Our laboratories dose solvent into sample cups by hand and weigh each cup, which ties up a technician and leaves gaps in the records.
We want an automatic gravimetric dispensing system: an enclosed, floor-standing machine that fills a batch of cups and proves each dose by weight.

1. Volume and cost: 20 machines a year, at most 15,000 euros each to make.
2. Maker: we are a small instrument builder. No single tool may cost over 3,000 euros, and two fitters assemble each machine without a crane.
3. Batch: 24 of our 60 mL cups, 40 mm across and 60 mm high, up to 100 g each when filled, 2.4 kg in all. Every cup in a batch gets the same dose.
4. Time: 24 doses of 20 mL, with each cup weighed before and after, within 30 minutes.
5. Accuracy: doses within 2 per cent of the setting, with weights known to 1 mg.
6. Supply: solvent comes from 2.5 L amber bottles, 142 mm across and 278 mm high, with a 30 mm neck bore. Bottles and worn tubes are changed without tools.
7. Space: a bay 1,350 mm wide, hanging leads included, and 1,850 mm high. The machine must pass a 900 mm doorway. The aisle is narrow, so nothing may swing out.
8. Mass: 120 kg at most.
9. Operator: our 21.5 inch monitor (490 mm wide), keyboard (435 mm) and mouse must stand on the machine. Methods and results pass by USB stick or network.
10. Mains: 230 V, 200 W.
11. Safety: motion and pumping stop when the enclosure is opened or an emergency stop is pressed.
12. Floors are out of level by up to 5 mm across the machine, and weighing must not suffer.

# The design

**Weighing one cup out of 24**

Reading 1 mg on a 100 g cup is work for an ordinary 220 g balance. If I weighed the whole batch at once, the balance would have to resolve 1 mg on more than 2.4 kg, and that would eat much of the 15,000 euros. A gripper that lifts single cups adds a drive and can drop a full cup. So I carry all the cups in one tray and let the balance pick out one. The tray has a 28 mm slot under each row. A fixed post with a 24 mm pan stands on the balance. When the tray sinks, the pan comes up through the slot with 2 mm to spare each side, and one cup stays on it.

The cups stand in three rows of eight on a 47 mm grid. To bring each one over the pan, X must cover 7 × 47 = 329 mm. Y must serve both pan and nozzles, which are one row apart, so it needs 3 × 47 = 141 mm. I give X 353 mm and Y 160 mm between stops. The cup's base touches the pan after 16 mm of descent and leaves its 2 mm seat after 18. Z has 28 mm downward.

A robot on the floor of the chamber would share that floor with the balance and sit under any spill. I hang it from the roof frame instead. Screws and rails are then above the cups, so each stage gets a folded cover beneath it, with upturned lips.

**Pouring in time**

Lowering and lifting take about 3 s, the step to the next cup under 1 s, and I allow 10 s for settling. Forty-eight weighings, and three more to correct for evaporation, then take about 12 minutes. A peristaltic tube of 1.5 mm bore on a 20.8 mm radius moves 1.77 mm² × 131 mm = 0.23 mL a turn, or 23 mL/min at 100 rpm. The pinches take some of that, and I reckon with 21. One channel would pour for 23 minutes and miss the half hour; eight channels need three.

Eight separate pumps would mean eight motors and drivers. One rotor with eight clip-on acetal cassettes serves the cost aim, because all cups get the same dose. The price is that a row can't be dosed cup by cup. Each cassette therefore has a set screw over a hinged track, which trims that channel by about 0.1 mm a quarter turn. Neighbours 8.5 mm apart leave fingers no room, so the screw carries an 8 mm knob that is turned with the cassette unclipped. The roller gap is 1.45 mm on two 0.9 mm walls, a squeeze of a fifth. A cassette unclips by hand for a new tube.

The nozzles are fixed in a clear bridge, 6 mm above the cup rims, so the eight hoses lie still while the robot moves. Pump and bottle stand low in the stand. The electrics are in a box on the outside of the rear wall, away from the liquid.

**Frame and enclosure**

The frame needs 19.5 m of 50 mm member. In 3 mm steel tube that is 83 kg. In slotted aluminium profile of 658 mm² it is 1.78 kg/m, or 35 kg. My estimate for the machine is 90 kg, and steel would take it to about 140, so it is aluminium 6063, sawn and joined by cast brackets.

A hinged door would swing into the aisle, and a lifting one would rise in front of the keyboard and monitor. Four acrylic leaves slide in two planes. The two middle ones open 433 mm, and the tray is 419 mm wide; X first moves 11 mm to centre it.

By weight alone the cabinet could be pushed off its stand. It therefore sits on four rigid spacers, 35 mm high so that leads can pass, and four angles bolt its floor beams to the stand. The levelling feet are under the stand, which would otherwise rock on a twisted floor. They level the whole machine by a bull's-eye level in front of the balance. The stand's posts are 35 mm shorter for them, as the keyboard is high enough already.

**Drives**

- **X:** about 14 kg moves. At 1 m/s² that is 14 N, and with seals and chain I allow 50. The 57 mm stepper gives 0.6 N m at speed: 2π × 0.8 × 0.6 / 0.010 = 300 N.
- **Y:** a smaller stepper on a 4 mm lead gives 2π × 0.8 × 0.15 / 0.004 = 190 N for a lighter load.
- **Carriages:** with Y fully forward the tray's middle is 245 mm ahead of the X rails' middle. If all 8.4 kg below Y hung there, it would make 20 N m. Over the 60 mm between rails and two carriages that is 170 N each, plus 34 N of dead weight. Size 15 miniature carriages carry kilonewtons.
- **Z:** rack and full cups weigh 5.4 kg, or 53 N, against 150 N. The Tr8 × 2 screw has a lead angle of 5.2°, below the 8.8° friction angle at a friction of 0.15, so it should hold without a brake. Below a friction of 0.09 it would sink, so holding with grease and vibration is to be tested.
- **Pump:** the tubes press with about 23 N a channel. If a tenth returns as drag at 21 mm radius, that is 0.39 N m against 0.8.

X and Y share one extruded base section, one slider and the same end pieces. Steppers count from inductive switches, without encoders. Both choices serve the cost aim.

**Sparing the balance**

A mistimed tray could crush the cell. The pan therefore stands on a spring in the hollow post, preloaded to 3 N, which a 1 N cup never moves. Above that it sinks 17 mm, to 1 mm below the tray's lowest underside, with 4.7 N at most. The tray's arms hang lower still, but the X stops keep them 9.5 mm clear of the pan. Sideways, a 13 N magnet holds the post on a 7 mm radius, 58 mm below the pan's top: 13 × 7 / 58 = 1.6 N tips it off.

**Making it**

Twenty a year pays for no moulds. Covers and walls are mostly 1.5 mm 5052, laser-cut and folded with an inside radius equal to the sheet. Plates that locate something are mostly milled 6061, with dowels or spigots. Stage bases and door tracks are open extruded sections without hollow chambers, which keeps their dies simple; the rail seats carry machining stock and are milled with their shoulders. Rails, ball screws, motors, weigh module, supplies and PC are bought.

Eleven leads enter through one grommet and are tied along the top frame. Three pass a drag chain to the Y stage, and a second chain takes two leads from there to the head. All four chain ends have ties.

**Order of building**

Stand, shelf and pump come first, then the cabinet floor with its deck, which is bolted to the stand, and the balance. Both stages are built on the bench. There the 608 bearing is pressed onto each screw while the drive end is still bare, so that the force can't dent the fixed bearings. The top frame, with the robot hung in it, is roughly 30 kg, and two fitters lower it onto the posts. Tray, bridge, doors, walls, electrics and roof follow. Ball nuts are greased and rails oiled through the stages' open sides, with the covers on.

**Against the brief**

1. Cost: not costed; a priced parts list must be set against the 15,000 euros before release. The shared stage parts, single pump rotor and open-loop steppers serve it.
2. Tools: not costed; the dies are the only large ones, and each needs a price within the 3,000 euros before it is ordered. Assembly without a crane: to be tested.
3. Batch of 24 cups, 2.4 kg: met, with 3 × 8 seats of 41 mm and Z's 53 N against 150.
4. Time: about 15 minutes by estimate, to be tested. The last cup of a row waits about two minutes, so a volatile solvent loses weight. The controller therefore weighs the row's first cup again last, to correct all eight for that loss; whether they lose alike to within 1 mg is to be tested.
5. Accuracy: the balance reads 0.1 mg. Dose spread, draughts and vibration are to be tested.
6. Bottle and tube changes without tools: met for the bottle, as the stopper's 29.6 mm plug lifts out of the 30 mm neck by hand. After a new tube the channel is trimmed by its knob, against a locking patch that drags with 80 N mm or more. That takes 80 / 8 = 10 N on either side, or a squeeze of 20 N at a friction of 0.5. Whether fingers can also turn a stiffer patch is to be tested.
7. Space: met, at about 1,210 mm of 1,350 wide over the hanging leads and 1,657 mm of 1,850 high. At 808 mm deep it passes the 900 mm doorway. The leaves slide within the frame.
8. Mass: estimated at 90 kg, perhaps 100 with every fitting; to be weighed.
9. Monitor, keyboard and mouse on the roof, with USB and LAN sockets: met, as keyboard and mouse take 519 mm of the roof's 980, with the monitor behind them. The keyboard is at 1.29 m, which is high for long typing, so the buyer must say how long operators type there.
10. Mains: 230 V met. All loads together take about 180 W from the supplies, so at 88 per cent efficiency the input could reach 205 W, just over the limit. The pump never runs while the robot moves, so the drivers are set to halve the current of motors at rest. That cuts the pump motor's 33 W, its share by current of the drivers' 106 W, to a quarter: (180 − 25) / 0.88 = 176 W, which is to be measured.
11. Stopping: missed until its circuit is drawn. Door switches and stop button are to cut the drivers' supply through two relays in series. That circuit is only specified, so the stop button's part is to be tested. A leaf's switches should open before it has moved 10 mm, which is to be tested. They close at 4.5 mT and up to 3.6 remains there, so their maker must first state the field at which they release. An unclipped cassette bares the rollers but doesn't stop the pump; a switch or a cover must be added. The circuit has no certified safety rating. It must be drawn, and its performance level worked out to ISO 13849-1.
12. Levelling: met on sloping and on twisted floors, as each foot under the stand can raise its corner 8 mm against the floor's 5. The effect on weighing is to be tested.

Other weak spots remain. The pan's 4.7 N exceeds the cell's 220 g range, so its overload limit must be confirmed. A lost step shows only at the next homing, so the controller must home before each row is dosed. Acrylic and silicone rule out many solvents, and nothing here is protected for flammable vapour. The buyer must name the solvents, so that tubes and panes can suit them. Flammable ones need extraction at cabinet and bottle that cuts the power if it fails; its flow and its draught on the balance have to be worked out.

The model that follows has no stop circuit, no switch or cover for bared rollers and no extraction. Release waits for the circuit, for that switch or cover, for the priced parts list, for the buyer's solvents and for the extraction that they need.

design.py (build123d, millimetres) builds the pieces and their assembly, and ends with product, the parts list, where each made piece names the folder of its shop programs. Its other words: bodies: what moves as one, the first standing still; joins: how the copies of a body hold; joints: a tree, each at 0 in the pose drawn; stops: copies that meet at the end of a range; couples: gears, screws, belts and cables; followers: pushed along until they touch; springs: their two ends; cables: drawn only; order: each copy with the way it comes from, and how far; show: about six seconds of the product at work; beside: lies by the product; yearly: how many are made in a year; spec: the ratings, loads, sizes and flows of such a product; drives: what moves each axis; tools: tool points with their payload; unit: two parts of one bought reducer or screw. Part 1 of 5:

FILE: design.py
"""Automatic gravimetric dispenser: a hanging X-Y-Z robot carries 24 cups between eight nozzles and a balance."""

import math
from contextlib import contextmanager

from build123d import *


# Frames: 50 x 50 T-slot profile, slot 10. The front face lies at y = 0.
WIDTH, DEPTH = 1000, 720
STAND_H, FOOT_GAP, CABINET_GAP, CABINET_H = 640, 35, 35, 615  # the feet are under the stand; leads pass between it and the cabinet
PROFILE, PROFILE_R, SLOT, LIP, CHAMBER = 50, 2, 10.2, 3.5, 20.5
CORE, CORE_HOLE, WEB, CORNER_VOID = 15, 10.2, 1.6, 11.5
HALF = PROFILE / 2
INNER_X, POST_X = WIDTH / 2 - PROFILE, WIDTH / 2 - HALF
SIDE_RAIL = DEPTH - 2 * PROFILE
CABINET_Z = STAND_H + CABINET_GAP
DECK_Z, ROOF_Z = CABINET_Z + PROFILE, CABINET_Z + CABINET_H
CEILING_Z = ROOF_Z - PROFILE
ROOF_BEAM_X = 200
BRACKET, BRACKET_W, BRACKET_T, BRACKET_HOLE = 40, 36, 5, 24
BRACKET_PEG, SLOT_FIT = 10, 9.8  # pegs and nuts find the slot
FOOT_D, FOOT_CONE, FOOT_STUD = 46, 15, 43
FOOT_PLATE_L, FOOT_PLATE_T, FOOT_SCREWS = 90, 10, (37, 55)
RISER_D, RISER_BORE, RISER_GRIP = 40, 11, 10
HOLD_W, HOLD_T, HOLD_LEG, HOLD_HOLE, HOLD_DROP, HOLD_PLAY = 36, 6, 26, 16, 75, 2

# Walls, roof and deck
SHEET, ROOF_T, ROOF_INSET, WALL_INSET, WALL_FRONT = 1.5, 2, 10, 2, 40
WALL_SCREWS_Y = (110, 360, 610)
REAR_LOW_X, REAR_TOP_X = (-420, -140, 140, 420), (-420, -250, 475)
ROOF_SCREWS = [(s * POST_X, y) for s in (-1, 1) for y in (70, 360, 650)]
STIFFENER_Z, STIFFENER_W, STIFFENER_T = 986, 20, 6
SIDE_STIFFENER_Y, REAR_STIFFENER_X = (-250, 0, 250), (-400, -250)
PAN_TOP, PAN_FLANGE, PAN_LIP, PAN_NOTCH = DECK_Z + 4, 42, 10, 47
LEFT_PAN_SCREWS, RIGHT_PAN_SCREWS = (-75, 75), (-200, 200)
PAN_GAP, PAN_SHIM_W, PAN_SHIM_L = 1.5, 20, 40  # each pan lies against its side rail; at the beam, a shim of 0.8 to 2 is chosen for each screw
GROMMET_HOLE, GROMMET_BORE, GROMMET_OD, GROMMET_LIP = 35, 28, 42, 2
BUSHING_D, BUSHING_FLATS, GLAND_HOLE, GLAND_BORE = 10, 9, 32.2, 22
HOSE_HOLE = (420, 205)
LAMP_L, LAMP_D, LAMP_Y, LAMP_Z, LAMP_SCREWS = 400, 22, 340, 1163, 150
STOP_Y, STOP_Z, STOP_HOLE = 200, 1212, 22.3
TIE_MOUNT_Y, TIE_MOUNT_Z, TIE_MOUNT_T, TIE_MOUNT_H = 555, (821, 1154), 2, 8
SADDLE_W, SADDLE_T, STRAP_W, STRAP_T, STRAP_RUN = 22, 1.8, 3.6, 1.2, 18  # a cable tie draws its leads onto a saddle, and they run straight on both sides of it
BUNDLES = (3, 4, 5, 7.5, 10)  # each tie is drawn closed on the nearest of these diameters
REAR_TIES_X, SIDE_TIES_Y, BEAM_TIES_Y = ((115, 250, 385), (-45, -130, -260, -385)), (570, 400, 260, 120), (570, 420)  # on the top frame

# Sliding doors and header
LEAF_T, INNER_LEAF, OUTER_LEAF = 5, 234, 232
TRACK_FLOOR, TRACK_WALL, TRACK_GROOVE, TRACK_MIDDLE, TRACK_CHANNEL, TRACK_LEAD_IN = 3, 1.5, 5.8, 3, 10, 0.4  # the leaves run 3.8 apart
TRACK_L, TRACK_H, UPPER_TRACK_H, LEAF_LIFT = 899, 7, 14, 5  # a leaf lifts clear of the lower track
INNER_GROOVE = TRACK_CHANNEL / 2 + TRACK_WALL + TRACK_GROOVE / 2
OUTER_GROOVE = INNER_GROOVE + TRACK_GROOVE + TRACK_MIDDLE
LEAF_Z = DECK_Z + TRACK_FLOOR
LEAF_H = CEILING_Z - TRACK_FLOOR - LEAF_LIFT - LEAF_Z
TRACK_SCREWS = (-380, 0, 380)
DOOR_STOP, DOOR_STOP_T, LEAF_GAP, CATCH_GAP = 10, 5.5, 0.5, 0.2  # a magnet holds each inner leaf on the lower stop with 5 N
HANDLE_X, HANDLE_Z, HANDLE_W, HANDLE_L, HANDLE_H, HANDLE_SCREWS = 24, 917, 13, 88, 16, 32
INNER_MAGNET, OUTER_MAGNET, REED_L, REED_W, REED_H = 60, 340, 28, 8, 6  # each leaf works two door switches behind the header, one in each channel of the guard
REED_Z = (CEILING_Z - 7, CEILING_Z - 7 - REED_W)
SMALL_MAGNET, LARGE_MAGNET = (15, 4), (20, 8)  # 9 and 6.3 mT along the switches when shut, 3.6 at most from 10 mm open
HEADER_H, HEADER_T, HEADER_LIP = 54, 1.2, 12
HEADER_TABS, HEADER_TAB_H = ((-404, -230), (-130, 130), (230, 404)), 40
HEADER_SCREWS = [x for left, right in HEADER_TABS for x in (left + 30, right - 30)]
PLUG_X, PLUG_Z, PLUG_D, PLUG_HOLE = 402, 1212, 36, 30

# Rack: three rows of eight cups. HEAD_X, HEAD_Y is the Z axis as it stands.
HEAD_X, HEAD_Y = -11, 365
CUP_PITCH, COLUMNS, ROWS, CUP_D, CUP_H, CUP_SEAT = 47, 8, 3, 40, 60, 2
TRAY_Y, TRAY_Z, TRAY_W, TRAY_D, TRAY_T = 240, 880, 419, 150, 6
TRAY_SLOT_W, TRAY_SLOT_L = 28, 392
TRAY_PIN_X, TRAY_PIN_D, TRAY_PIN_H, TRAY_PIN_HOLE, TRAY_PIN_SLOT, TRAY_MARK, TRAY_STOP_GAP = 203, 6, 4, 6.1, 1, 8, 0.3
CUPS = [((i - (COLUMNS - 1) / 2) * CUP_PITCH, (j - (ROWS - 1) / 2) * CUP_PITCH) for j in range(ROWS) for i in range(COLUMNS)]
CUP_Z = TRAY_Z + TRAY_T - CUP_SEAT
RACK_W, RACK_D, RACK_T, RACK_Z, RACK_SCREWS = 436, 100, 8, 966, 35
RACK_DOWELS, ARM_LEAD_IN = 44, 3
ARM_LEDGE, ARM_LEDGE_T, ARM_FOOT, ARM_FOOT_T, ARM_H = 12, 6, 16, 16, 29
ARM_X, ARM_Z = RACK_W / 2 - RACK_T / 2, TRAY_Z - ARM_LEDGE_T
ARM_FRONT = TRAY_Y - TRAY_D / 2 - HEAD_Y

# Balance
BASE_X, BASE_W, BASE_T, BASE_SCREWS_Y = 40, 290, 6, (215, 640)
BASE_Z, DECK_BEAM = DECK_Z + BASE_T, BASE_W / 2 - HALF
COVER_Y, COVER_D, COVER_H = 345, 320, 70
CLEAT, CLEAT_L, CLEAT_DOWN, CLEAT_SIDE = 12, 240, 70, 100
CLEAT_X = BASE_W / 2 - SHEET - CLEAT / 2
WEIGH_X, WEIGH_Y = HEAD_X + CUP_PITCH / 2, TRAY_Y + CUP_PITCH  # under the fifth cup of the rear row
CELL_W, CELL_BODY, CELL_L, CELL_H, CELL_PIN_Y, CELL_PIN_H = 96, 68, 220, 60, 60, 4
CELL_SOCKET = (-CELL_BODY / 2, -15, 36)
CELL_SCREWS = [(x, y) for x in (-41, 41) for y in (-45, 145)]
COVER_LEAD_Y, COVER_LEAD_Z, LEAD_HOLE_Y = 205, 782, 560
LEAD_HOLE_D, LEAD_BORE, LEAD_GROMMET = 20, 5.5, 26  # the lead's plug passes both holes
POST_D, PAN_D, PAN_H, PAN_Z = 14, 24, 7, 868
POST_SEAT_Z, POST_SEAT_H, SPIGOT_D, SPIGOT_H, POT_D, POT_H = BASE_Z + CELL_H + CELL_PIN_H, 15, 11, 1, 8, 4.5
PAN_SINK, STEM_D, STEM_BORE, STEM_GUIDE, STEM_SLOT = 17, 10, 7, 12, 3.2  # the pan can sink below the tray's lowest place, and X's stops keep the arms from over it
PAN_SPRING = dict(wire=0.5, outer=6.5, active_coils=26, free_length=75, fitted_length=44)  # 3 N fitted and 4.7 N sunk
POST_Z, POST_TOP = POST_SEAT_Z + POST_SEAT_H, PAN_Z - PAN_H - PAN_SINK
STEM_L, PAN_STOP_Z = PAN_SINK + STEM_GUIDE, POST_TOP - 4
RING_D, RING_T, RING_BORE, RING_SPIGOT, RING_PCD = 34, 4, 17, 20, 27
LEVEL_Y, LEVEL_D, LEVEL_H = 120, 50, 12

# Nozzle bridge
BRIDGE_L, BRIDGE_Y, BRIDGE_W, BRIDGE_T, BRIDGE_Z = 968, 214, 86, 10, 972
BRIDGE_SCREWS, RIB_T, RIB_H, RIB_L = 22, 6, 22, 930
UPRIGHT_T, TOE, TOE_H = 16, 17, 8
HOSE_D, HOSE_BORE, HOSE_PITCH, HOSE_SLOT_X, HOSE_SLOT_Y = 3.8, 2, 4.2, 455, 202
NOZZLE_D, NOZZLE_WALL, NOZZLE_TIP, NOZZLE_TOP, NOZZLE_R, NOZZLE_LEG, NOZZLE_TURN = 2.5, 0.3, 950, 994, 7, 8, -45
HOLDER_D, HOLDER_H, HOLDER_SHANK, HOLDER_THREAD, HOLDER_BORE = 10, 3, 16.5, 8, NOZZLE_D + 0.03

# The X and Y stages share one section. In a stage, x runs to the motor and z from the base's back to the slider.
STAGE_W, STAGE_FLOOR, STAGE_WALL, STAGE_WALL_H = 110, 6, 8, 40
RAIL_Y, RAIL_W, SEAT_W, SEAT_Z, RAIL_PITCH, RAIL_H, CARRIAGE_W, CARRIAGE_H, CARRIAGE_X = 30, 15, 17, 12, 40, 10, 32, 16, 23
DATUM_Y, DATUM_W, DATUM_H = RAIL_Y - RAIL_W / 2, 2, 2.5  # each rail is pushed against a shoulder
CARRIAGE_HOLES = [(x, y) for x in (-10, 10) for y in (-12.5, 12.5)]  # miniature rail 15
SCREW_Z, CAP_H, CAP_T, CAP_CHAMFER, BLOCK_T, BLOCK_SHOULDER, SHIM_T = 34, 64, 14, 9, 23.5, 4, 0.5
CAP_SCREWS, CAP_DOWELS = [(s * y, z) for s in (-1, 1) for y, z in ((33, 6), (51, 20))], [(-51, 9), (51, 9)]
STRIP_W, STRIP_LIP, STRIP_SCREW_X, STRIP_SCREW_Y = 90, 10, 7, 36
SLIDER_L, SLIDER_BODY, SLIDER_TOP, SLIDER_BOSS, SLIDER_BOSS_Z = 100, 92, 50, 27, 19
WING_IN, WING_OUT, WING_Z, TABLE_Z = 46.5, 57, 42, 70
TABLE_DOWELS = [(0, -52), (0, 52)]
TABLE_SCREWS = [(x, y) for x in (-18, 18) for _, y in TABLE_DOWELS]
SLIDER_SCREWS = [(sx * CARRIAGE_X + x, sy * RAIL_Y + y) for sx in (-1, 1) for sy in (-1, 1) for x, y in CARRIAGE_HOLES]
SLIDER_Z, SLIDER_GRIP = SEAT_Z + CARRIAGE_H, 8.5
BALL_D, NUT_D, NUT_L, NUT_FLANGE, NUT_PCD, NUT_ANGLES = 12, 24, 40, 10, 32, (0, 45, 135, 180)  # 12 mm ball screw
NUT_FLANGE_D, NIPPLE_ANGLE = 40, 157.5
BUFFER_D, BUFFER_H, BUFFER_Z = 12, 8, 15
STOP_BLOCK_L, STOP_BLOCK_W, STOP_BLOCK_H, STOP_BLOCK_SCREWS = 16, 34, 20, 11
HOUSING, HOUSING_L, HOUSING_SPIGOT, HOUSING_LIP, COUPLING_Z = 57, 54, 3, 8, 32.5
NEMA23_PITCH, NEMA23_PILOT, NEMA17_PITCH, NEMA17_PILOT, FLANGE_T = 47.14, 38.1, 31, 22, 4
HOUSING_PILOT, FLANGE_PLAY, FLANGE_SPIGOT = NEMA23_PILOT + 0.1, 0.04, 2.5  # spigot and pilot hold the Y motor within 0.04 of its screw's axis
FLANGE_PILOT = NEMA17_PILOT + FLANGE_PLAY
COUPLING_D, COUPLING_L, COUPLING_SCREWS, KEY_WINDOW = 20, 26, 7, 10
SPACER_D, SPACER_BORE, SPACER_L, BEARING_PASS = 14.5, 10.1, 5, 21
X_STAGE_Y, X_LENGTH, X_RAIL, X_LEAD, X_RANGE = 430, 640, 520, 10, (-153, 200)  # the cups need -141 to 188 and the switches trip at -145 and 192; at both stops the rack's arm is 9.5 clear of the pan
Y_STAGE_Y, Y_LENGTH, Y_RAIL, Y_LEAD, Y_RANGE = 390, 360, 280, 4, (-55, 105)  # the cups need -47 to 94 and the switches trip at -51 and 101
Y_SLIDER = HEAD_Y - Y_STAGE_Y
X_BOLTS = [(s * ROOF_BEAM_X - HEAD_X, y) for s in (-1, 1) for y in (-15, 15)]
CROSS_W, CROSS_FRONT, CROSS_REAR, CROSS_T, CROSS_BOLTS = 150, 80, 94, 10, 68
Y_STAGE_Z = CEILING_Z - TABLE_Z - CROSS_T
Y_DOWELS = [(X_STAGE_Y - Y_STAGE_Y + s * CROSS_BOLTS, 0) for s in (-1, 1)]
Y_BOLTS = [(x, y) for x, _ in Y_DOWELS for y in (-RAIL_Y, RAIL_Y)]

# Limit switches, flags, drag chains and plugs
SENSOR_W, SENSOR_T, SENSOR_L, SENSOR_HOLES, SENSOR_BACK, SENSOR_Z, SENSOR_END = 18, 14, 52, 5, 6, 32, 15
FLAG_L, FLAG_W, FLAG_T, FLAG_HOLES, FLAG_Y, X_FLAG, Y_FLAG = 51, 12, 2, (4, 12), 63, 58, 34
LONG_FLAG_L = FLAG_L + sum(X_RANGE)  # X's left switch trips as far before its stop as the right one
CHAIN_W, CHAIN_H, CHAIN_WALL, CHAIN_LINK, CHAIN_Y, CHAIN_TAB, CHAIN_HOLES = 32, 18, 3, 20, 76, 16, 9
TONGUE_TIE, TONGUE_Z = 22, 1.5  # each end link has a saddle for a cable tie
X_CHAIN = dict(radius=25, bend=175, fixed=30, moving=-44)  # along the stage
Y_CHAIN = dict(radius=32, bend=-169, fixed=-90, moving=-55)
ANGLE_T, ANGLE_W, ANGLE_LEG, ANGLE_HOLE_Z, ANGLE_HOLES = 3, 24, 20, 14, 6
PLUG_SHELF_X, PLUG_SHELF_Z, PLUGS_Y = -125, 40, (78, 100, 124)
BACK_TIES, LEFT_TIES, RIGHT_TIES, WALL_TIE_Z = (170, -55), (155, 50), (110, 20, -70), 18  # tie mounts along the Y base

# Head and Z axis
HEAD_W, HEAD_D, HEAD_T = 280, 100, 10
HEAD_Z = Y_STAGE_Z - TABLE_Z - HEAD_T
COLUMN_D, COLUMN_L = 16, 70
COLUMN_SPOTS = [(x, y) for x in (-48, 48) for y in (-38, 38)]
MOTOR_PLATE_W, MOTOR_PLATE_D, MOTOR_PLATE_T = 116, 96, 8
Z_MOTOR_Z, Z_LEAD, Z_RANGE, Z_SCREW_TOP = HEAD_Z - COLUMN_L, 2, (-28, 3), 1062
ROD_X, ROD_D, ROD_SEAT, BUSH_D, BUSH_L, BUSH_FLANGE, BUSH_PCD = 115, 12, 2, 21, 57, 6, 32
ROD_L = HEAD_Z + HEAD_T + BUSH_FLANGE - Z_RANGE[0] - (RACK_Z + RACK_T - ROD_SEAT)
STOP_D, STOP_T = 20, 5
SCREW_FOOT_D, SCREW_FOOT_SPIGOT, SCREW_FOOT_DOWEL, FOOT_FLOAT, FOOT_PLAY = 30, 10, 11, 1.5, 0.1
SCREW_FOOT_H = Z_MOTOR_Z - MOTOR_PLATE_T - Z_RANGE[1] - RACK_Z - RACK_T
HOME_X, HOME_Y, HOME_DROP, HEAD_LEAD_HOLE, HEAD_LEAD_D = -127, -31, 53, (-76, 20), 12
HEAD_TIES = [(0, 20), (-122, -37)]  # under the plate for the Z motor's lead, and on it for the home switch's

# Pump and shelf. In the pump head, z runs forward from the drive's front face.
SHELF_X, SHELF_Z, SHELF_ARM_W, SHELF_ARM_T, SHELF_SCREW_X, SHELF_FLANGE = 258, 360, 40, 10, 283, 20
PUMP_X, PUMP_Y, PUMP_Z = 357, 175, 416
CASE_W, CASE_D, CASE_H, CASE_KNEE, CASE_SLOPE, CASE_SIDE = 120, 200, 156, 110, 58, 80
CASE_Z = SHELF_Z + SHEET
CASE_SCREWS, HOOD_SCREWS, HOOD_SCREW_Z, HOOD_Z = [(x, y) for x in (-42, 42) for y in (65, 170)], (35, 165), 73, 66
PUMP_HALF, PUMP_FOOT, PUMP_LOW, PUMP_TOP, PUMP_BACK_TOP = 35.5, 32, 54, 20, 38
BACK_T, TIE_L, TIE_D, FRONT_T, FACE_T, FACE_NOTCH = 13, 81, 8, 7, 4, 19
TIES, FRONT_BOSS_D, FRONT_BOSS_H, FRONT_PASS = [(-28, -13), (28, -13)], 18, 2, 13
SHAFT_D, SHAFT_COLLAR, SHAFT_PLAY, FLAT_L = 10, 12, 0.03, 6
TIE_SEAT, TIE_SEAT_D, GUARD_W, GUARD_H, GUARD_SCREWS = 4, TIE_D + 0.03, 48, 31.5, 25
GUARD_Y = PUMP_Y - BACK_T - TIE_L / 2
ROLLERS, ROLLER_D, ROLLER_R, DISC_D, DISC_T, DISC_HUB_D, DISC_HUB_L, DISC_GAP = 6, 10, 16, 44, 4, 20, 8, 1.5
JOURNAL_D, RACE_D, RACE_W, RACE_FLANGE_D, RACE_FLANGE, JOURNAL_SHOULDER = 4, 8, 3, 9.2, 0.6, 5.2  # flanged ball bearing MF84ZZ
CASSETTE_T, CASSETTE_TOP, CASSETTE_LEG, TAG_HOLE, TAG_HOLE_D = 8.5, 38, 5.5, (22, 34.5), 2.5
SLIT, SHOE_END, SHOE_TOP, SHOE_HINGE, BEAM_Y, ADJUSTER_X = 2, 24, 27.5, 11, 31, 8
HOOK_R, HOOK_MOUTH, HOOK_LIP, CASSETTE_SWING = 7.5, 7.7, 3, 60
LATCH_SPRING, LATCH_HUB, LATCH_LIP, LATCH_LOW, TRIGGER_TOP = 1.8, 16, 0.7, 25, 45  # 10 N on the trigger frees the latch
TUBE_D, TUBE_BORE, TUBE_GAP = 3.3, 1.5, 1.45  # two walls of 0.9 are squeezed by a fifth; 21 mL a minute at 100 rpm
TRACK_R, TRACK_FROM, TUBE_BEND = ROLLER_R + ROLLER_D / 2 + TUBE_GAP, 30, 10
TUBE_R = TRACK_R - TUBE_D / 2
TUBE_SEAT, TUBE_SLOT, TUBE_LEAD_IN, CHEEK_LOW = 3.8, 2.5, 0.4, -2  # the tube swells to 3.6 over a barb, and flattens to 1.8 in the slot
INSERT_D, INSERT_L, ADJUSTER_L = 4, 6, 16  # the adjuster's patch drags with 80 N mm or more; the shoe's 23 N turn it back with 2 at most
KNOB_D, KNOB_H, KNOB_GAP = 8, 6, 1.5  # narrower than a cassette
TUBE_Y = (TUBE_R + TUBE_BEND) * math.sin(math.radians(TRACK_FROM)) - TUBE_BEND
CASSETTE_HALF = PUMP_HALF
TIE_SPACER = (TIE_L - COLUMNS * CASSETTE_T) / 2
BOTTLE_X, BOTTLE_Y, BOTTLE_D, BOTTLE_H, NECK_D, NECK_BORE = 83, 200, 142, 278, 38, 30
STOPPER_D, STOPPER_H, STOPPER_PLUG, STOPPER_PCD, STOPPER_VENT = 34, 12, 12, 18, 3

# Electrics, in a box on the rear wall: x runs to the left and z to the rear
BOX_X, BOX_Z, BOX_W, BOX_H, BOX_D = 150, 1120, 600, 330, 85
BOX_TOP_X, BOX_LOW_X, LID_SCREWS, LID_FLANGE = (-250, 0, 250), (-250, 0, 250), (-220, 220), 18
PANEL_W, PANEL_H, PANEL_T, STANDOFF = 560, 270, 2, 8
PANEL_SCREWS = [(-272, 60), (-272, 10), (272, 116), (272, -116), (-40, -116), (-74, 116)]
SUPPLY_AT, SMALL_SUPPLY_AT, PC_AT, BOARD_AT = (-165, -77), (-240, 95), (-140, 42), (15, 53)
EARTH_STUDS = {(-236, 0): (180, 0), (-236, 26): (0,), (-236, 52): (180, 0)}  # where each stands on the panel, and the angles of its lugs
PC_W, PC_H, PORT_DEPTH = 114, 36, 6
PC_PLUGS = {"HDMI plug": ((14, 4.5), (21, 11), 35), "USB plug": ((12, 4.5), (16, 8), 30), "Serial plug": ((17, 8), (33, 15), 42), "DC plug": ((5.5, 5.5), (10, 10), 30),
            "LAN plug": ((11.7, 8), (14, 12), 30)}  # tongue, body, length
PC_PORTS = [("HDMI plug", -36, 27), ("USB plug", -36, 10), ("USB plug", -14, 10), ("USB plug", -12, 27), ("Serial plug", 18, 9), ("DC plug", 43, 18), ("USB plug", 10, 27), ("LAN plug", 29, 27)]
DATA_SOCKETS = {"USB socket": (-60, (12.5, 5.1), (20, 12)), "LAN socket": (-10, (11.9, 8.4), (20, 18))}  # USB A and RJ45 in the top wall: x, mouth, body
DATA_SOCKET_Z, DATA_SOCKET_L, DATA_EARS, DATA_EAR_T, DATA_PLAY = 54, 32, 14, 6, 2
DRIVERS_AT = [(198, 85), (198, 3), (198, -79), (55, -79)]
BOARD_W, BOARD_H, BOARD_T = 160, 130, 1.6
BOARD_HOLES = [(x, y) for x in (-75, 0, 75) for y in (-60, 60)]
ENTRY_AT, SIDE_ENTRY, LOW_ENTRY, INLET_Y, INLET_SCREWS, WALL_FITTING_Z = (115, 95), 110, -50, 20, 20, 48  # the leads from the low entry pass beside the rear right cabinet angle
LUG_T, LUG_L, LUG_BARREL, LOCK_T, CONTACT_D, CONTACT_T, FRAME_EARTH_X, BOX_EARTH_Y = 0.8, 17.8, 4, 0.6, 16, 1.2, 380, -145

# On the roof
MONITOR_X, MONITOR_Y, MONITOR_W, MONITOR_H, MONITOR_RISE = -111, 250, 490, 296, 69
KEYBOARD_AT, KEYBOARD_W, KEYBOARD_D, MOUSE_AT = (92, 135), 435, 125, (360, 135)

# ISO metric screws: pitch, clearance hole, and the heads of ISO 4762 and ISO 7380
PITCH = {3: 0.5, 4: 0.7, 5: 0.8, 6: 1, 8: 1.25, 10: 1.5}
CLEAR = {3: 3.4, 4: 4.5, 5: 5.5, 6: 6.6, 8: 9}
CAP_HEAD = {3: 5.5, 4: 7, 5: 8.5, 6: 10, 8: 13}
BUTTON_HEAD = {3: 5.7, 4: 7.6, 5: 9.5}
CLINCH = {3: (4.2, 6.3, 1.5), 4: (5.4, 7.9, 2)}  # self-clinching nuts: hole, body and its height
SINK_D, SMALL_SINK_D = 10, 6  # counterbores for M5 and M3
KEY = {3: 2.5, 4: 3, 5: 4, 6: 5, 8: 6}
SMALL_KEY = {3: 2, 4: 2.5, 5: 3, 6: 4}
DOWEL_D, DOWEL_L, STOP_DOWEL_L, PRESS_HOLE, SLIP_HOLE, REAM_PILOT = 4, 12, 16, 3.97, 4.02, 3.8  # a dowel is pressed half into one piece and slips into the other
BEARINGS = {"6000": (10, 26, 8), "608": (8, 22, 7), "688": (8, 16, 5)}

X, Y, Z = Vector(1, 0, 0), Vector(0, 1, 0), Vector(0, 0, 1)
LOW, HIGH = (Align.CENTER, Align.CENTER, Align.MIN), (Align.CENTER, Align.CENTER, Align.MAX)
CUT = Mode.SUBTRACT


# Features that many pieces share


def at(point, up=Z, along=None):
    """A place at point, with its z toward up and its x toward along."""
    up = Vector(up)
    return Plane(point, along if along is not None else Y if abs(up.X) > 0.9 else X, up).location


def level(points, z):
    return [(x, y, z) for x, y in points]


def square(pitch):
    return [(x * pitch / 2, y * pitch / 2) for x in (-1, 1) for y in (-1, 1)]


def polar(radius, degrees):
    return radius * math.cos(math.radians(degrees)), radius * math.sin(math.radians(degrees))


def ring(diameter, count, start=0):
    return [polar(diameter / 2, start + k * 360 / count) for k in range(count)]


def both(half):
    return -half, half


def block(x, y, z, mode=Mode.ADD):
    """A box between two values of x, of y and of z."""
    with Locations((sum(x) / 2, sum(y) / 2, sum(z) / 2)):
        Box(abs(x[1] - x[0]), abs(y[1] - y[0]), abs(z[1] - z[0]), mode=mode)


def boss(d, z0, z1, mode=Mode.ADD):
    with Locations((0, 0, min(z0, z1))):
        Cylinder(d / 2, abs(z1 - z0), align=LOW, mode=mode)


def holes(points, d, depth, up=Z):
    """Holes that start at points, in a face that looks toward up."""
    with Locations(*[at(p, up) for p in points]):
        Cylinder(d / 2, depth, align=HIGH, mode=CUT)


def tapped(points, m, depth, up=Z):
    """Blind tapped holes; the core is drilled two pitches deeper."""
    holes(points, m, depth, up)
    holes(points, m - PITCH[m], depth + 2 * PITCH[m], up)


def reamed(points, d, up=Z):
    """Blind holes for half a dowel."""
    holes(points, d, DOWEL_L / 2 + 1, up)
    holes(points, REAM_PILOT, DOWEL_L / 2 + 1.5, up)


def sunk(points, m, depth, up=Z, below=0):
    """Countersunk holes for ISO 10642, whose heads lie flush or so far below the points."""
    with Locations(*[at(p, up) for p in points]):
        CounterSinkHole(CLEAR[m] / 2, 1.12 * m + below, depth, 90)


def lead_in(points, d, size=0.5, up=Z):
    with Locations(*[at(p, up) for p in points]):
        Cone(d / 2 - size, d / 2 + size, 2 * size, align=HIGH, mode=CUT)


def bushing_hole(point, up):
    """For a strain relief bushing; the two flats keep the lead from twisting."""
    with BuildSketch(Plane(at(point, up))) as hole:
        Circle(BUSHING_D / 2)
        Rectangle(BUSHING_D, BUSHING_FLATS, mode=Mode.INTERSECT)
    extrude(hole.sketch, -SHEET, mode=CUT)


def turned(*points):
    """A solid of revolution about z through (diameter, z) points."""
    with BuildSketch(Plane.XZ) as section:
        Polygon(*[(d / 2, z) for d, z in points], align=None)
    revolve(section.sketch, Axis.Z)


def flange(a, b, out, inward, t, leg, angle=90):
    """A bend of radius t and its flat leg, on the sheet's edge a to b. These lie on the face that becomes the inside."""
    a, b = Vector(a), Vector(b)
    plane = Plane(a, out, Vector(out).cross(Vector(inward)))
    rim = lambda r, turn: Vector(0, t) + Vector(*polar(r, turn - 90))
    on = Vector(*polar(leg, angle))
    with BuildSketch(plane) as section:
        with BuildLine():
            for r in (t, 2 * t):
                ThreePointArc(rim(r, 0), rim(r, angle / 2), rim(r, angle))
            Line(rim(t, 0), rim(2 * t, 0))
            Polyline(rim(t, angle), rim(t, angle) + on, rim(2 * t, angle) + on, rim(2 * t, angle))
        make_face()
    extrude(section.sketch, (b - a).length, dir=(b - a).normalized())


def tray(width, depth, t, height_x, height_y, short=0):
    """A sheet on z = 0 with flanges folded up at both ends of x and of y; those on x stop short of the corners."""
    x, y = width / 2 - 2 * t, depth / 2 - 2 * t
    block(both(x), both(y), (0, t))
    for s in (-1, 1):
        flange((s * x, short - y, t), (s * x, y - short, t), X * s, Z, t, height_x - 2 * t)
        flange((-x, s * y, t), (x, s * y, t), Y * s, Z, t, height_y - 2 * t)


# Frames


def profile_section():
    core, web = CORE / 2, WEB / math.sqrt(2)
    slot = [(SLOT / 2, HALF), (SLOT / 2, HALF - LIP), (CHAMBER / 2, HALF - LIP), (CHAMBER / 2, CHAMBER / 2 + web), (core - web, core)]
    with BuildSketch() as section:
        RectangleRounded(PROFILE, PROFILE, PROFILE_R)
        with PolarLocations(0, 4):
            Polygon(*slot[::-1], *[(-x, y) for x, y in slot], align=None, mode=CUT)
        with Locations(*square(HALF + CHAMBER / 2)):
            RectangleRounded(CORNER_VOID, CORNER_VOID, 1, mode=CUT)
        Circle(CORE_HOLE / 2, mode=CUT)
    return section.sketch


def profile(length):
    with BuildPart() as bar:
        extrude(profile_section(), length)
    return bar.part


def make_long_rail():
    return profile(WIDTH)


def make_side_rail():
    return profile(SIDE_RAIL)


def make_stand_post():
    return profile(STAND_H - FOOT_GAP - 2 * PROFILE)


def make_cabinet_post():
    return profile(CEILING_Z - DECK_Z)


def make_foot_plate():
    with BuildPart() as plate:
        block(both(HALF), (-HALF, FOOT_PLATE_L - HALF), (0, FOOT_PLATE_T))
        holes([(0, 0, FOOT_PLATE_T)], 10, FOOT_PLATE_T)
        holes([(0, y, FOOT_PLATE_T) for y in FOOT_SCREWS], CLEAR[6], FOOT_PLATE_T)
    return plate.part


def make_cabinet_spacer():
    """Stands over a post of the stand and carries the cabinet's corner; its screw's head lies deep in the bore."""
    with BuildPart() as spacer:
        d, h = RISER_D, CABINET_GAP
        turned((CLEAR[6], 0), (d - 1, 0), (d, 0.5), (d, h - 0.5), (d - 1, h), (RISER_BORE, h), (RISER_BORE, RISER_GRIP), (CLEAR[6], RISER_GRIP))
    return spacer.part


def make_cabinet_angle():
    """Bolts the end of a deck beam to the stand's rail. Its slot lets it lie on both faces."""
    with BuildPart() as bracket:
        block((0, HOLD_LEG), both(HOLD_W / 2), (0, HOLD_T))
        block((0, HOLD_T), both(HOLD_W / 2), (0, HOLD_DROP))
        holes([(HOLD_HOLE, 0, HOLD_T)], CLEAR[6], HOLD_T)
        with BuildSketch(Plane.YZ), Locations((0, CABINET_GAP + HALF)):
            SlotCenterToCenter(HOLD_PLAY, CLEAR[6], rotation=90)
        extrude(amount=HOLD_T, mode=CUT)
    return bracket.part


# Walls, roof and deck. A wall's y is the height above the cabinet's underside.

WALL_ROWS = (HALF, CABINET_H - HALF)
BOX_TOP_Y, BOX_LOW_Y = ROOF_Z - HALF - BOX_Z, STIFFENER_Z - BOX_Z


def wall(x, large, small, openings=()):
    with BuildPart() as sheet:
        block(x, (WALL_INSET, CABINET_H - WALL_INSET), (0, SHEET))
        fillet(sheet.edges().filter_by(Axis.Z), 3)
        holes(level(large, SHEET), CLEAR[5], SHEET)
        holes(level(small, SHEET), CLEAR[4], SHEET)
        for x, z, d in openings:
            holes([(x, z - CABINET_Z, SHEET)], d, SHEET)
    return sheet.part


def side_wall(openings=()):
    small = [(DEPTH / 2 + y, STIFFENER_Z - CABINET_Z) for y in SIDE_STIFFENER_Y] + [(LAMP_Y + y, LAMP_Z - CABINET_Z) for y in both(LAMP_SCREWS)]
    return wall((WALL_FRONT, DEPTH - WALL_INSET), [(y, z) for y in WALL_SCREWS_Y for z in WALL_ROWS], small, openings)


def make_left_wall():
    return side_wall()


def make_right_wall():
    return side_wall([(STOP_Y, STOP_Z, STOP_HOLE)])


def make_rear_wall():
    large = [(x, WALL_ROWS[0]) for x in REAR_LOW_X] + [(x, WALL_ROWS[1]) for x in (*REAR_TOP_X, *[BOX_X - x for x in BOX_TOP_X])]
    small = [(x, STIFFENER_Z - CABINET_Z) for x in (*REAR_STIFFENER_X, *[BOX_X - x for x in BOX_LOW_X])]
    return wall(both(WIDTH / 2 - WALL_INSET), large, small, [(BOX_X - ENTRY_AT[0], BOX_Z + ENTRY_AT[1], GROMMET_HOLE)])


def stiffener(length, screws):
    with BuildPart() as bar:
        Box(length, STIFFENER_W, STIFFENER_T, align=LOW)
        holes([(x, 0, STIFFENER_T) for x in screws], 4, STIFFENER_T)
    return bar.part


def make_side_stiffener():
    return stiffener(SIDE_RAIL - 2, SIDE_STIFFENER_Y)


def make_rear_stiffener():
    return stiffener(2 * INNER_X - 2, (*REAR_STIFFENER_X, *[BOX_X - x for x in BOX_LOW_X]))


def make_roof():
    with BuildPart() as roof:
        block(both(WIDTH / 2 - ROOF_INSET), (ROOF_INSET, DEPTH - ROOF_INSET), (0, ROOF_T))
        fillet(roof.edges().filter_by(Axis.Z), 3)
        holes(level(ROOF_SCREWS, ROOF_T), CLEAR[5], ROOF_T)
    return roof.part


LEFT_PAN_W, RIGHT_PAN_W = (INNER_X + x - BASE_W / 2 - PAN_GAP for x in (BASE_X, -BASE_X))


def deck_pan(width, depth, screws, hose_hole=None):
    """Drawn face down. The side flanges are screwed into the rails' inner slots."""
    with BuildPart() as pan:
        tray(width, depth, SHEET, PAN_FLANGE, PAN_LIP, PAN_NOTCH)
        holes([(width / 2, y, PAN_TOP - CABINET_Z - HALF) for y in screws], CLEAR[5], width, X)
        if hose_hole:
            holes([(*hose_hole, SHEET)], GROMMET_HOLE, SHEET)
    return pan.part


def make_left_deck_pan():
    return deck_pan(LEFT_PAN_W, SIDE_RAIL / 2 - 2, LEFT_PAN_SCREWS)


def make_right_deck_pan():
    return deck_pan(RIGHT_PAN_W, SIDE_RAIL - 2, RIGHT_PAN_SCREWS, (HOSE_HOLE[0] - INNER_X + RIGHT_PAN_W / 2, DEPTH / 2 - HOSE_HOLE[1]))


# Doors


def track_section(height):
    """A channel for the screws lies on the rail's slot, with both grooves behind it."""
    with BuildSketch() as section:
        front, rear = -TRACK_CHANNEL / 2 - TRACK_WALL, OUTER_GROOVE + TRACK_GROOVE / 2 + TRACK_WALL
        Polygon((front, 0), (rear, 0), (rear, height), (front, height), align=None)
        with Locations((0, TRACK_FLOOR)):
            Rectangle(TRACK_CHANNEL, height, align=LOW[1:], mode=CUT)
        half = [(TRACK_GROOVE / 2, TRACK_FLOOR), (TRACK_GROOVE / 2, height - TRACK_LEAD_IN), (TRACK_GROOVE / 2 + TRACK_LEAD_IN, height)]
        with Locations((INNER_GROOVE, 0), (OUTER_GROOVE, 0)):
            Polygon(*half, *[(-x, y) for x, y in half[::-1]], align=None, mode=CUT)
    return section.sketch


def door_track(height):
    with BuildPart() as track:
        extrude(Plane.YZ * track_section(height), TRACK_L / 2, both=True)
        holes([(x, 0, TRACK_FLOOR) for x in TRACK_SCREWS], CLEAR[5], TRACK_FLOOR)
        sunk([(0, INNER_GROOVE, 0)], 3, TRACK_FLOOR, -Z)
    return track.part


def make_door_track():
    return door_track(TRACK_H)


def make_upper_door_track():
    return door_track(UPPER_TRACK_H)


def make_door_stop():
    """Steel, so that the catch magnets hold on it."""
    with BuildPart() as stop:
        Box(DOOR_STOP, DOOR_STOP_T, DOOR_STOP, align=LOW)
        holes([(0, 0, DOOR_STOP)], 3, DOOR_STOP)
    return stop.part


def door_leaf(start, end, magnet_x, magnet):
    with BuildPart() as leaf:
        block((start, end), (0, LEAF_H), both(LEAF_T / 2))
        fillet(leaf.edges().filter_by(Axis.Z), 2)
        block((magnet_x - magnet[0] / 2, magnet_x + magnet[0] / 2), (LEAF_H - magnet[1], LEAF_H), both(LEAF_T), CUT)
    return leaf.part


CATCH_X = DOOR_STOP / 2 + CATCH_GAP + SMALL_MAGNET[0] / 2


def make_inner_leaf():
    """Its notched corners meet the stops; the catch magnet lies behind the lower notch."""
    with BuildPart() as leaf:
        add(door_leaf(LEAF_GAP, INNER_LEAF, INNER_MAGNET, LARGE_MAGNET))
        for y in ((0, DOOR_STOP + LEAF_GAP), (LEAF_H - DOOR_STOP - LEAF_GAP, LEAF_H)):
            block((0, DOOR_STOP / 2), y, both(LEAF_T), CUT)
        block((0, CATCH_X + SMALL_MAGNET[0] / 2), (0, LEAF_GAP + SMALL_MAGNET[1]), both(LEAF_T), CUT)
        holes([(HANDLE_X, HANDLE_Z - LEAF_Z + y, LEAF_T / 2) for y in both(HANDLE_SCREWS)], CLEAR[4], LEAF_T)
    return leaf.part


def make_outer_leaf():
    return door_leaf(0, OUTER_LEAF, OUTER_MAGNET - INNER_X + OUTER_LEAF, SMALL_MAGNET)


def make_handle():
    with BuildPart() as handle:
        Box(HANDLE_L, HANDLE_W, HANDLE_H, align=LOW)
        fillet(handle.edges().filter_by(Axis.Z), 2)
        tapped([(x, 0, 0) for x in both(HANDLE_SCREWS)], 4, 10.5, -Z)
    return handle.part


def make_header():
    """Hangs by three tabs from the rear slot of the top front rail."""
    with BuildPart() as header:
        x, low = INNER_X - 1, 2 * HEADER_T - HEADER_H
        block(both(x), (low, -1), (-HEADER_T, 0))
        for tab in HEADER_TABS:
            block(tab, (-1, HEADER_TAB_H), (-HEADER_T, 0))
        flange((-x, low, -HEADER_T), (x, low, -HEADER_T), -Y, -Z, HEADER_T, HEADER_LIP - 2 * HEADER_T)
        holes([(x, HALF, 0) for x in HEADER_SCREWS], CLEAR[5], HEADER_T)
        holes([(x, PLUG_Z - CEILING_Z, 0) for x in both(PLUG_X)], PLUG_HOLE, HEADER_T)
    return header.part


# Balance. The base plate and the cover are drawn about the cover's middle.

WEIGH_AT = (WEIGH_X - BASE_X, WEIGH_Y - COVER_Y)
BASE_SCREWS = [(x, y - COVER_Y) for x in both(DECK_BEAM) for y in BASE_SCREWS_Y]
CELL_SPOTS = [(WEIGH_AT[0] + x, WEIGH_AT[1] + y) for x, y in CELL_SCREWS]
CLEAT_SPOTS = [(x, y) for x in both(CLEAT_X) for y in both(CLEAT_DOWN)]
LEAD_HOLE = (-DECK_BEAM + 45, LEAD_HOLE_Y - COVER_Y)


def make_base_plate():
    with BuildPart() as plate:
        block(both(BASE_W / 2), (PROFILE + 1 - COVER_Y, DEPTH - PROFILE - 1 - COVER_Y), (0, BASE_T))
        sunk(level(BASE_SCREWS, BASE_T), 6, BASE_T)
        holes(level(CELL_SPOTS + CLEAT_SPOTS, BASE_T), 4, BASE_T)
        holes([(*LEAD_HOLE, BASE_T)], LEAD_HOLE_D, BASE_T)
    return plate.part


def make_cover_cleat():
    with BuildPart() as cleat:
        Box(CLEAT_L, CLEAT, CLEAT, align=LOW)
        holes([(x, 0, CLEAT) for x in both(CLEAT_DOWN)], CLEAR[4], CLEAT)
        holes([(x, CLEAT / 2, CLEAT / 2) for x in both(CLEAT_SIDE)], 4, CLEAT, Y)
    return cleat.part


def make_balance_cover():
    """Drawn top down, so that its y runs to the front."""
    with BuildPart() as cover:
        tray(BASE_W, COVER_D, SHEET, COVER_H, COVER_H)
        with Locations((WEIGH_AT[0], -WEIGH_AT[1], SHEET)):
            holes([(0, 0, 0)], RING_SPIGOT + 0.3, SHEET)
            holes(level(ring(RING_PCD, 3), 0), CLEAR[3], SHEET)
        holes([(BASE_W / 2, y, COVER_H - CLEAT / 2) for y in both(CLEAT_SIDE)], CLEAR[4], BASE_W, X)
        holes([(-BASE_W / 2, COVER_Y - COVER_LEAD_Y, BASE_Z + COVER_H - COVER_LEAD_Z)], LEAD_HOLE_D, SHEET, -X)
    return cover.part


def make_draught_ring():
    with BuildPart() as collar:
        turned((RING_BORE, -3), (RING_SPIGOT - 0.6, -3), (RING_SPIGOT, -2.7), (RING_SPIGOT, 0), (RING_D, 0), (RING_D, RING_T - 1), (RING_D - 2, RING_T), (RING_BORE, RING_T))
        holes(level(ring(RING_PCD, 3), RING_T), 3, RING_T)
    return collar.part


def make_post_seat():
    """Screws on the load stud. It closes the field of the pot magnet that holds the post."""
    with BuildPart() as seat:
        turned((0, 0), (POST_D - 1, 0), (POST_D, 0.5), (POST_D, POST_SEAT_H), (0, POST_SEAT_H))
        holes([(0, 0, POST_SEAT_H)], SPIGOT_D, SPIGOT_H)
        tapped([(0, 0, 0)], 4, 10, -Z)
    return seat.part


SPIGOT_L = SPIGOT_H - 0.05


def make_weighing_post():
    """A push of 1.6 N against the pan tips it off its seat, which spares the cell."""
    with BuildPart() as post:
        spigot, top = SPIGOT_D - 0.1, POST_TOP - POST_Z
        turned((0, -SPIGOT_L), (spigot - 1, -SPIGOT_L), (spigot, 0), (POST_D, 0), (POST_D, top - 0.5), (POST_D - 1, top), (0, top))
        holes([(0, 0, top)], STEM_D, STEM_L)
        holes([(0, 0, -SPIGOT_L)], POT_D + 0.1, POT_H, -Z)
        holes([(0, POST_D / 2, PAN_STOP_Z - POST_Z)], 3, POST_D / 2, Y)
    return post.part


STEM_SLOT_ENDS = [PAN_STOP_Z + (STEM_SLOT - 3) / 2 - PAN_Z + PAN_H + rise for rise in (0, PAN_SINK)]


def make_weighing_pan():
    """The spring in its stem holds the slot's end against the post's set screw up to 300 g; under more it sinks."""
    with BuildPart() as pan:
        stem = STEM_D - 0.05
        turned((0, -STEM_L), (stem - 0.6, -STEM_L), (stem, 0.3 - STEM_L), (stem, 0), (POST_D, 0), (PAN_D, PAN_H - 4), (PAN_D, PAN_H - 0.5), (PAN_D - 1, PAN_H), (0, PAN_H))
        holes([(0, 0, -STEM_L)], STEM_BORE, PAN_SPRING["fitted_length"] - PAN_SINK, -Z)
        with BuildSketch(Plane.XZ), Locations((0, sum(STEM_SLOT_ENDS) / 2)):
            SlotCenterToCenter(PAN_SINK, STEM_SLOT, rotation=90)
        extrude(amount=-STEM_D, mode=CUT)
    return pan.part


def make_pan_spring():
    with BuildPart() as spring:
        boss(PAN_SPRING["outer"], 0, PAN_SPRING["fitted_length"])
        boss(PAN_SPRING["outer"] - 2 * PAN_SPRING["wire"], 0, PAN_SPRING["fitted_length"], CUT)
    return spring.part


# Nozzle bridge

NOZZLES = [(HEAD_X + x, TRAY_Y - BRIDGE_Y) for x, y in CUPS[:COLUMNS]]
BRIDGE_SPOTS = [(x, y) for x in both(POST_X) for y in both(BRIDGE_SCREWS)]
TOE_HOLE = BRIDGE_W / 2 + TOE / 2


def make_bridge_upright():
    """Stands on both lips of the side rail's slot."""
    height = BRIDGE_Z - DECK_Z
    with BuildPart() as upright:
        block(both(BRIDGE_W / 2), (0, height), both(UPRIGHT_T / 2))
        block(both(BRIDGE_W / 2 + TOE), (0, TOE_H), both(UPRIGHT_T / 2))
        fillet([e for e in upright.edges().filter_by(Axis.Z) if abs(e.center().Y - TOE_H) < 0.1], 3)
        holes([(x, TOE_H, 0) for x in both(TOE_HOLE)], CLEAR[5], TOE_H, Y)
        tapped([(x, height, 0) for x in both(BRIDGE_SCREWS)], 5, 12, Y)
    return upright.part


def make_bridge():
    with BuildPart() as bridge:
        with BuildSketch():
            RectangleRounded(BRIDGE_L, BRIDGE_W, 3)
            with Locations((HOSE_SLOT_X, HOSE_SLOT_Y - BRIDGE_Y)):
                RectangleRounded(16, COLUMNS * HOSE_PITCH + 4.4, 3, mode=CUT)
        extrude(amount=BRIDGE_T)
        holes(level(BRIDGE_SPOTS, BRIDGE_T), CLEAR[5], BRIDGE_T)
        holes(level(NOZZLES, BRIDGE_T), CLEAR[6], BRIDGE_T)
    return bridge.part


def make_bridge_rib():
    with BuildPart() as rib:
        Box(RIB_L, RIB_H, RIB_T, align=(Align.CENTER, Align.MIN, Align.MIN))
    return rib.part

def make_nozzle_holder():
    """An M6 nut holds it in the bridge; the nozzle is bonded in it with retaining compound."""
    with BuildPart() as holder:
        bore = HOLDER_BORE
        turned((bore, -HOLDER_SHANK), (4.6, -HOLDER_SHANK), (6, 0.7 - HOLDER_SHANK), (6, 0), (HOLDER_D, 0), (HOLDER_D, HOLDER_H - 0.5), (HOLDER_D - 1, HOLDER_H), (bore, HOLDER_H))
    return holder.part


def make_nozzle():
    height = NOZZLE_TOP - NOZZLE_TIP
    with BuildPart() as nozzle:
        with BuildLine(Plane.XZ):
            FilletPolyline((0, 0), (0, height), (NOZZLE_R + NOZZLE_LEG, height), radius=NOZZLE_R)
        with BuildSketch():
            Circle(NOZZLE_D / 2)
            Circle(NOZZLE_D / 2 - NOZZLE_WALL, mode=CUT)
        sweep()
    return nozzle.part


# X and Y stages


def stage_section(stock=0):
    """The extrusion has stock on the rails' seats and shoulders."""
    with BuildSketch() as section:
        Rectangle(STAGE_W, STAGE_WALL_H, align=LOW[1:])
        with Locations((0, STAGE_FLOOR)):
            Rectangle(STAGE_W - 2 * STAGE_WALL, STAGE_WALL_H, align=LOW[1:], mode=CUT)
        with Locations((-RAIL_Y, 0), (RAIL_Y, 0)):
            Rectangle(SEAT_W, SEAT_Z + stock, align=LOW[1:])
        with Locations(*[(y, 0) for y in both(DATUM_Y - (DATUM_W - stock) / 2)]):
            Rectangle(DATUM_W + stock, SEAT_Z + DATUM_H, align=LOW[1:])
    return section.sketch


def rail_holes(length):
    count = (length - 12) // RAIL_PITCH + 1
    return [(k - (count - 1) / 2) * RAIL_PITCH for k in range(count)]


def stop_blocks(slider, travel):
    """The places of the two blocks whose buffers meet the slider's boss and the ball nut's flange."""
    reach = SLIDER_L / 2 + BUFFER_H
    return at((slider + travel[0] - reach, 0, STAGE_FLOOR), Z, X), at((slider + travel[1] + reach + NUT_FLANGE, 0, STAGE_FLOOR), Z, -X)


STOP_BLOCK_SPOTS = [(-STOP_BLOCK_L / 2, y) for y in both(STOP_BLOCK_SCREWS)]


def make_stop_block():
    """Its buffer stands on the face at x = 0."""
    with BuildPart() as stop:
        block((-STOP_BLOCK_L, 0), both(STOP_BLOCK_W / 2), (0, STOP_BLOCK_H))
        holes(level(STOP_BLOCK_SPOTS, STOP_BLOCK_H), CLEAR[5], STOP_BLOCK_H)
        tapped([(0, 0, BUFFER_Z)], 4, 8, X)
    return stop.part


def chain_seat(chain):
    """The middle of the chain's fixed tab along the stage, and the face that it lies on."""
    return chain["fixed"] + math.copysign(CHAIN_TAB / 2, chain["fixed"] - chain["bend"]), TABLE_Z - 2 * chain["radius"]


def stage_base(length, rail, stops, chain, bolts, bolt_d, dowels=(), plugs=False):
    with BuildPart() as base:
        extrude(Plane.YZ * stage_section(), length / 2, both=True)
        holes([(x, y, SEAT_Z) for x in rail_holes(rail) for y in both(RAIL_Y)], 3, SEAT_Z)
        holes([(place * Pos(x, y)).position for place in stops for x, y in STOP_BLOCK_SPOTS], 5, STAGE_FLOOR)
        holes(level(bolts, SEAT_Z), bolt_d, SEAT_Z)
        for s in (-1, 1):
            tapped([(s * length / 2, y, z) for y, z in CAP_SCREWS], 4, 14, X * s)
            reamed([(s * length / 2, y, z) for y, z in CAP_DOWELS], PRESS_HOLE, X * s)
            holes([(s * (length / 2 - SENSOR_END) + x, STAGE_W / 2, SENSOR_Z) for x in both(SENSOR_HOLES)], 3, STAGE_WALL, Y)
        middle, seat = chain_seat(chain)
        holes([(middle + x, -STAGE_W / 2, seat + ANGLE_HOLE_Z) for x in both(ANGLE_HOLES)], 3, STAGE_WALL, -Y)
        if dowels:
            holes(level(dowels, STAGE_FLOOR), PRESS_HOLE, STAGE_FLOOR)
        if plugs:
            holes([(PLUG_SHELF_X + x, STAGE_W / 2, PLUG_SHELF_Z - ANGLE_HOLE_Z) for x in both(ANGLE_HOLES)], 3, STAGE_WALL, Y)
    return base.part


def make_x_base():
    return stage_base(X_LENGTH, X_RAIL, stop_blocks(0, X_RANGE), X_CHAIN, X_BOLTS, CLEAR[6])


def make_y_base():
    with BuildPart() as base:
        add(stage_base(Y_LENGTH, Y_RAIL, stop_blocks(Y_SLIDER, Y_RANGE), Y_CHAIN, Y_BOLTS, 5, Y_DOWELS, plugs=True))
        holes([(x, 0, STAGE_FLOOR) for x in BACK_TIES], 5, STAGE_FLOOR)
        for s, row in ((-1, LEFT_TIES), (1, RIGHT_TIES)):
            holes([(x, s * STAGE_W / 2, WALL_TIE_Z) for x in row], 5, STAGE_WALL, Y * s)
    return base.part


def stage_end(thickness):
    """Cap or block on the base's end: z = 0 lies on the base and y runs toward the slider."""
    with BuildPart() as end:
        block(both(STAGE_W / 2), (0, CAP_H), (0, thickness))
        chamfer(end.edges().filter_by(Axis.Z).group_by(Axis.Y)[-1], CAP_CHAMFER)
        fillet(end.edges().filter_by(Axis.Z).group_by(Axis.Y)[0], 6)
        holes(level(CAP_SCREWS, thickness), CLEAR[4], thickness)
        tapped([(x, CAP_H, STRIP_SCREW_X) for x in both(STRIP_SCREW_Y)], 3, 8, Y)
    return end.part


def make_end_cap():
    """The 608 floats in its pocket."""
    with BuildPart() as cap:
        add(stage_end(CAP_T))
        reamed(level(CAP_DOWELS, 0), SLIP_HOLE, -Z)
        holes([(0, SCREW_Z, 0)], BEARINGS["608"][1], CAP_T - 3, -Z)
        lead_in([(0, SCREW_Z, 0)], BEARINGS["608"][1], up=-Z)
    return cap.part


def make_bearing_block():
    """Two 6000 lie between its shoulder and the motor housing's spigot; a shim is chosen to take up their end play."""
    with BuildPart() as end:
        add(stage_end(BLOCK_T))
        holes(level(CAP_DOWELS, BLOCK_T), SLIP_HOLE, BLOCK_T)
        holes([(0, SCREW_Z, BLOCK_T)], BEARINGS["6000"][1], BLOCK_T - BLOCK_SHOULDER)
        holes([(0, SCREW_Z, BLOCK_T)], BEARING_PASS, BLOCK_T)
        lead_in([(0, SCREW_Z, BLOCK_T)], BEARINGS["6000"][1])
        tapped([(x, SCREW_Z + y, BLOCK_T) for x, y in square(NEMA23_PITCH)], 5, 14)
    return end.part


NUT_SCREWS = [polar(NUT_PCD / 2, a) for a in NUT_ANGLES]


def make_slider():
    """The carriages of one rail are pushed against its boss."""
    with BuildPart() as slider:
        x = both(SLIDER_L / 2)
        block(x, both(WING_OUT), (WING_Z, TABLE_Z))
        block(x, both(WING_IN), (SLIDER_TOP, TABLE_Z), CUT)
        block(x, both(SLIDER_BODY / 2), (SLIDER_Z, WING_Z))
        block(x, (-SLIDER_BOSS / 2, RAIL_Y - CARRIAGE_W / 2), (SLIDER_BOSS_Z, SLIDER_Z))
        holes(level(SLIDER_SCREWS, SLIDER_TOP), CLEAR[3], SLIDER_TOP - SLIDER_Z)
        holes(level(SLIDER_SCREWS, SLIDER_TOP), SMALL_SINK_D, SLIDER_TOP - SLIDER_Z - SLIDER_GRIP)
        tapped(level(TABLE_SCREWS, TABLE_Z), 5, 13)
        reamed(level(TABLE_DOWELS, TABLE_Z), PRESS_HOLE)
        holes([(x[1], 0, SCREW_Z)], NUT_D, NUT_L - NUT_FLANGE + 1, X)
        holes([(x[1], 0, SCREW_Z)], BALL_D + 2, SLIDER_L, X)
        lead_in([(x[1], 0, SCREW_Z)], NUT_D, up=X)
        tapped([(x[1], y, SCREW_Z + z) for y, z in NUT_SCREWS], 4, 9, X)
    return slider.part


def stage_cover(length):
    """The ball nut is greased and the rails are oiled through the open sides, under its lips."""
    with BuildPart() as strip:
        y, x = STRIP_W / 2 - 2 * SHEET, length / 2 - 1
        block(both(length / 2 + CAP_T), both(y), (0, SHEET))
        for s in (-1, 1):
            flange((-x, s * y, 0), (x, s * y, 0), Y * s, -Z, SHEET, STRIP_LIP - 2 * SHEET)
        holes([(x, y, SHEET) for x in both(length / 2 + STRIP_SCREW_X) for y in both(STRIP_SCREW_Y)], CLEAR[3], SHEET)
    return strip.part


def make_x_cover():
    return stage_cover(X_LENGTH)


def make_y_cover():
    return stage_cover(Y_LENGTH)


def make_motor_housing():
    """Takes a NEMA 23 face. The two windows give a key the coupling's screws."""
    with BuildPart() as housing:
        Box(HOUSING, HOUSING, HOUSING_L, align=LOW)
        chamfer(housing.edges().filter_by(Axis.Z), 3)
        boss(BEARINGS["6000"][1] - 0.04, -HOUSING_SPIGOT, 0)
        holes([(0, 0, HOUSING_L)], HOUSING_PILOT, HOUSING_L - HOUSING_LIP)
        holes([(0, 0, HOUSING_L)], COUPLING_D + 2, HOUSING_L + HOUSING_SPIGOT)
        lead_in([(0, 0, HOUSING_L)], HOUSING_PILOT)
        holes(level(square(NEMA23_PITCH), HOUSING_L), CLEAR[5], HOUSING_L)
        holes([(0, HOUSING / 2, COUPLING_Z + z) for z in both(COUPLING_SCREWS)], KEY_WINDOW, HOUSING / 2, Y)
    return housing.part


def make_motor_flange():
    """Takes a NEMA 17 face onto the motor housing, whose pilot centres its spigot. The countersinks run out through the spigot's edge."""
    with BuildPart() as plate:
        Box(HOUSING, HOUSING, FLANGE_T, align=LOW)
        chamfer(plate.edges().filter_by(Axis.Z), 3)
        boss(HOUSING_PILOT - FLANGE_PLAY, -FLANGE_SPIGOT, 0)
        holes([(0, 0, FLANGE_T)], FLANGE_PILOT, FLANGE_T + FLANGE_SPIGOT)
        lead_in([(0, 0, FLANGE_T)], FLANGE_PILOT)
        holes(level(square(NEMA23_PITCH), FLANGE_T), CLEAR[5], FLANGE_T)
        sunk(level(square(NEMA17_PITCH), -FLANGE_SPIGOT), 3, FLANGE_T + FLANGE_SPIGOT, -Z, FLANGE_SPIGOT)
    return plate.part


def make_bearing_spacer():
    with BuildPart() as spacer:
        turned((SPACER_BORE, 0), (SPACER_D - 0.6, 0), (SPACER_D, 0.3), (SPACER_D, SPACER_L - 0.3), (SPACER_D - 0.6, SPACER_L), (SPACER_BORE, SPACER_L))
    return spacer.part


def chain_tab(chain, slider):
    """The two screws of the chain's moving tab, along and across the slider."""
    along = chain["moving"] + math.copysign(CHAIN_TAB / 2, chain["moving"] - chain["bend"]) - slider
    return [(along, CHAIN_Y + y) for y in both(CHAIN_HOLES)]


CROSS_SCREWS = [(x, y) for x in both(RAIL_Y) for y in both(CROSS_BOLTS)]
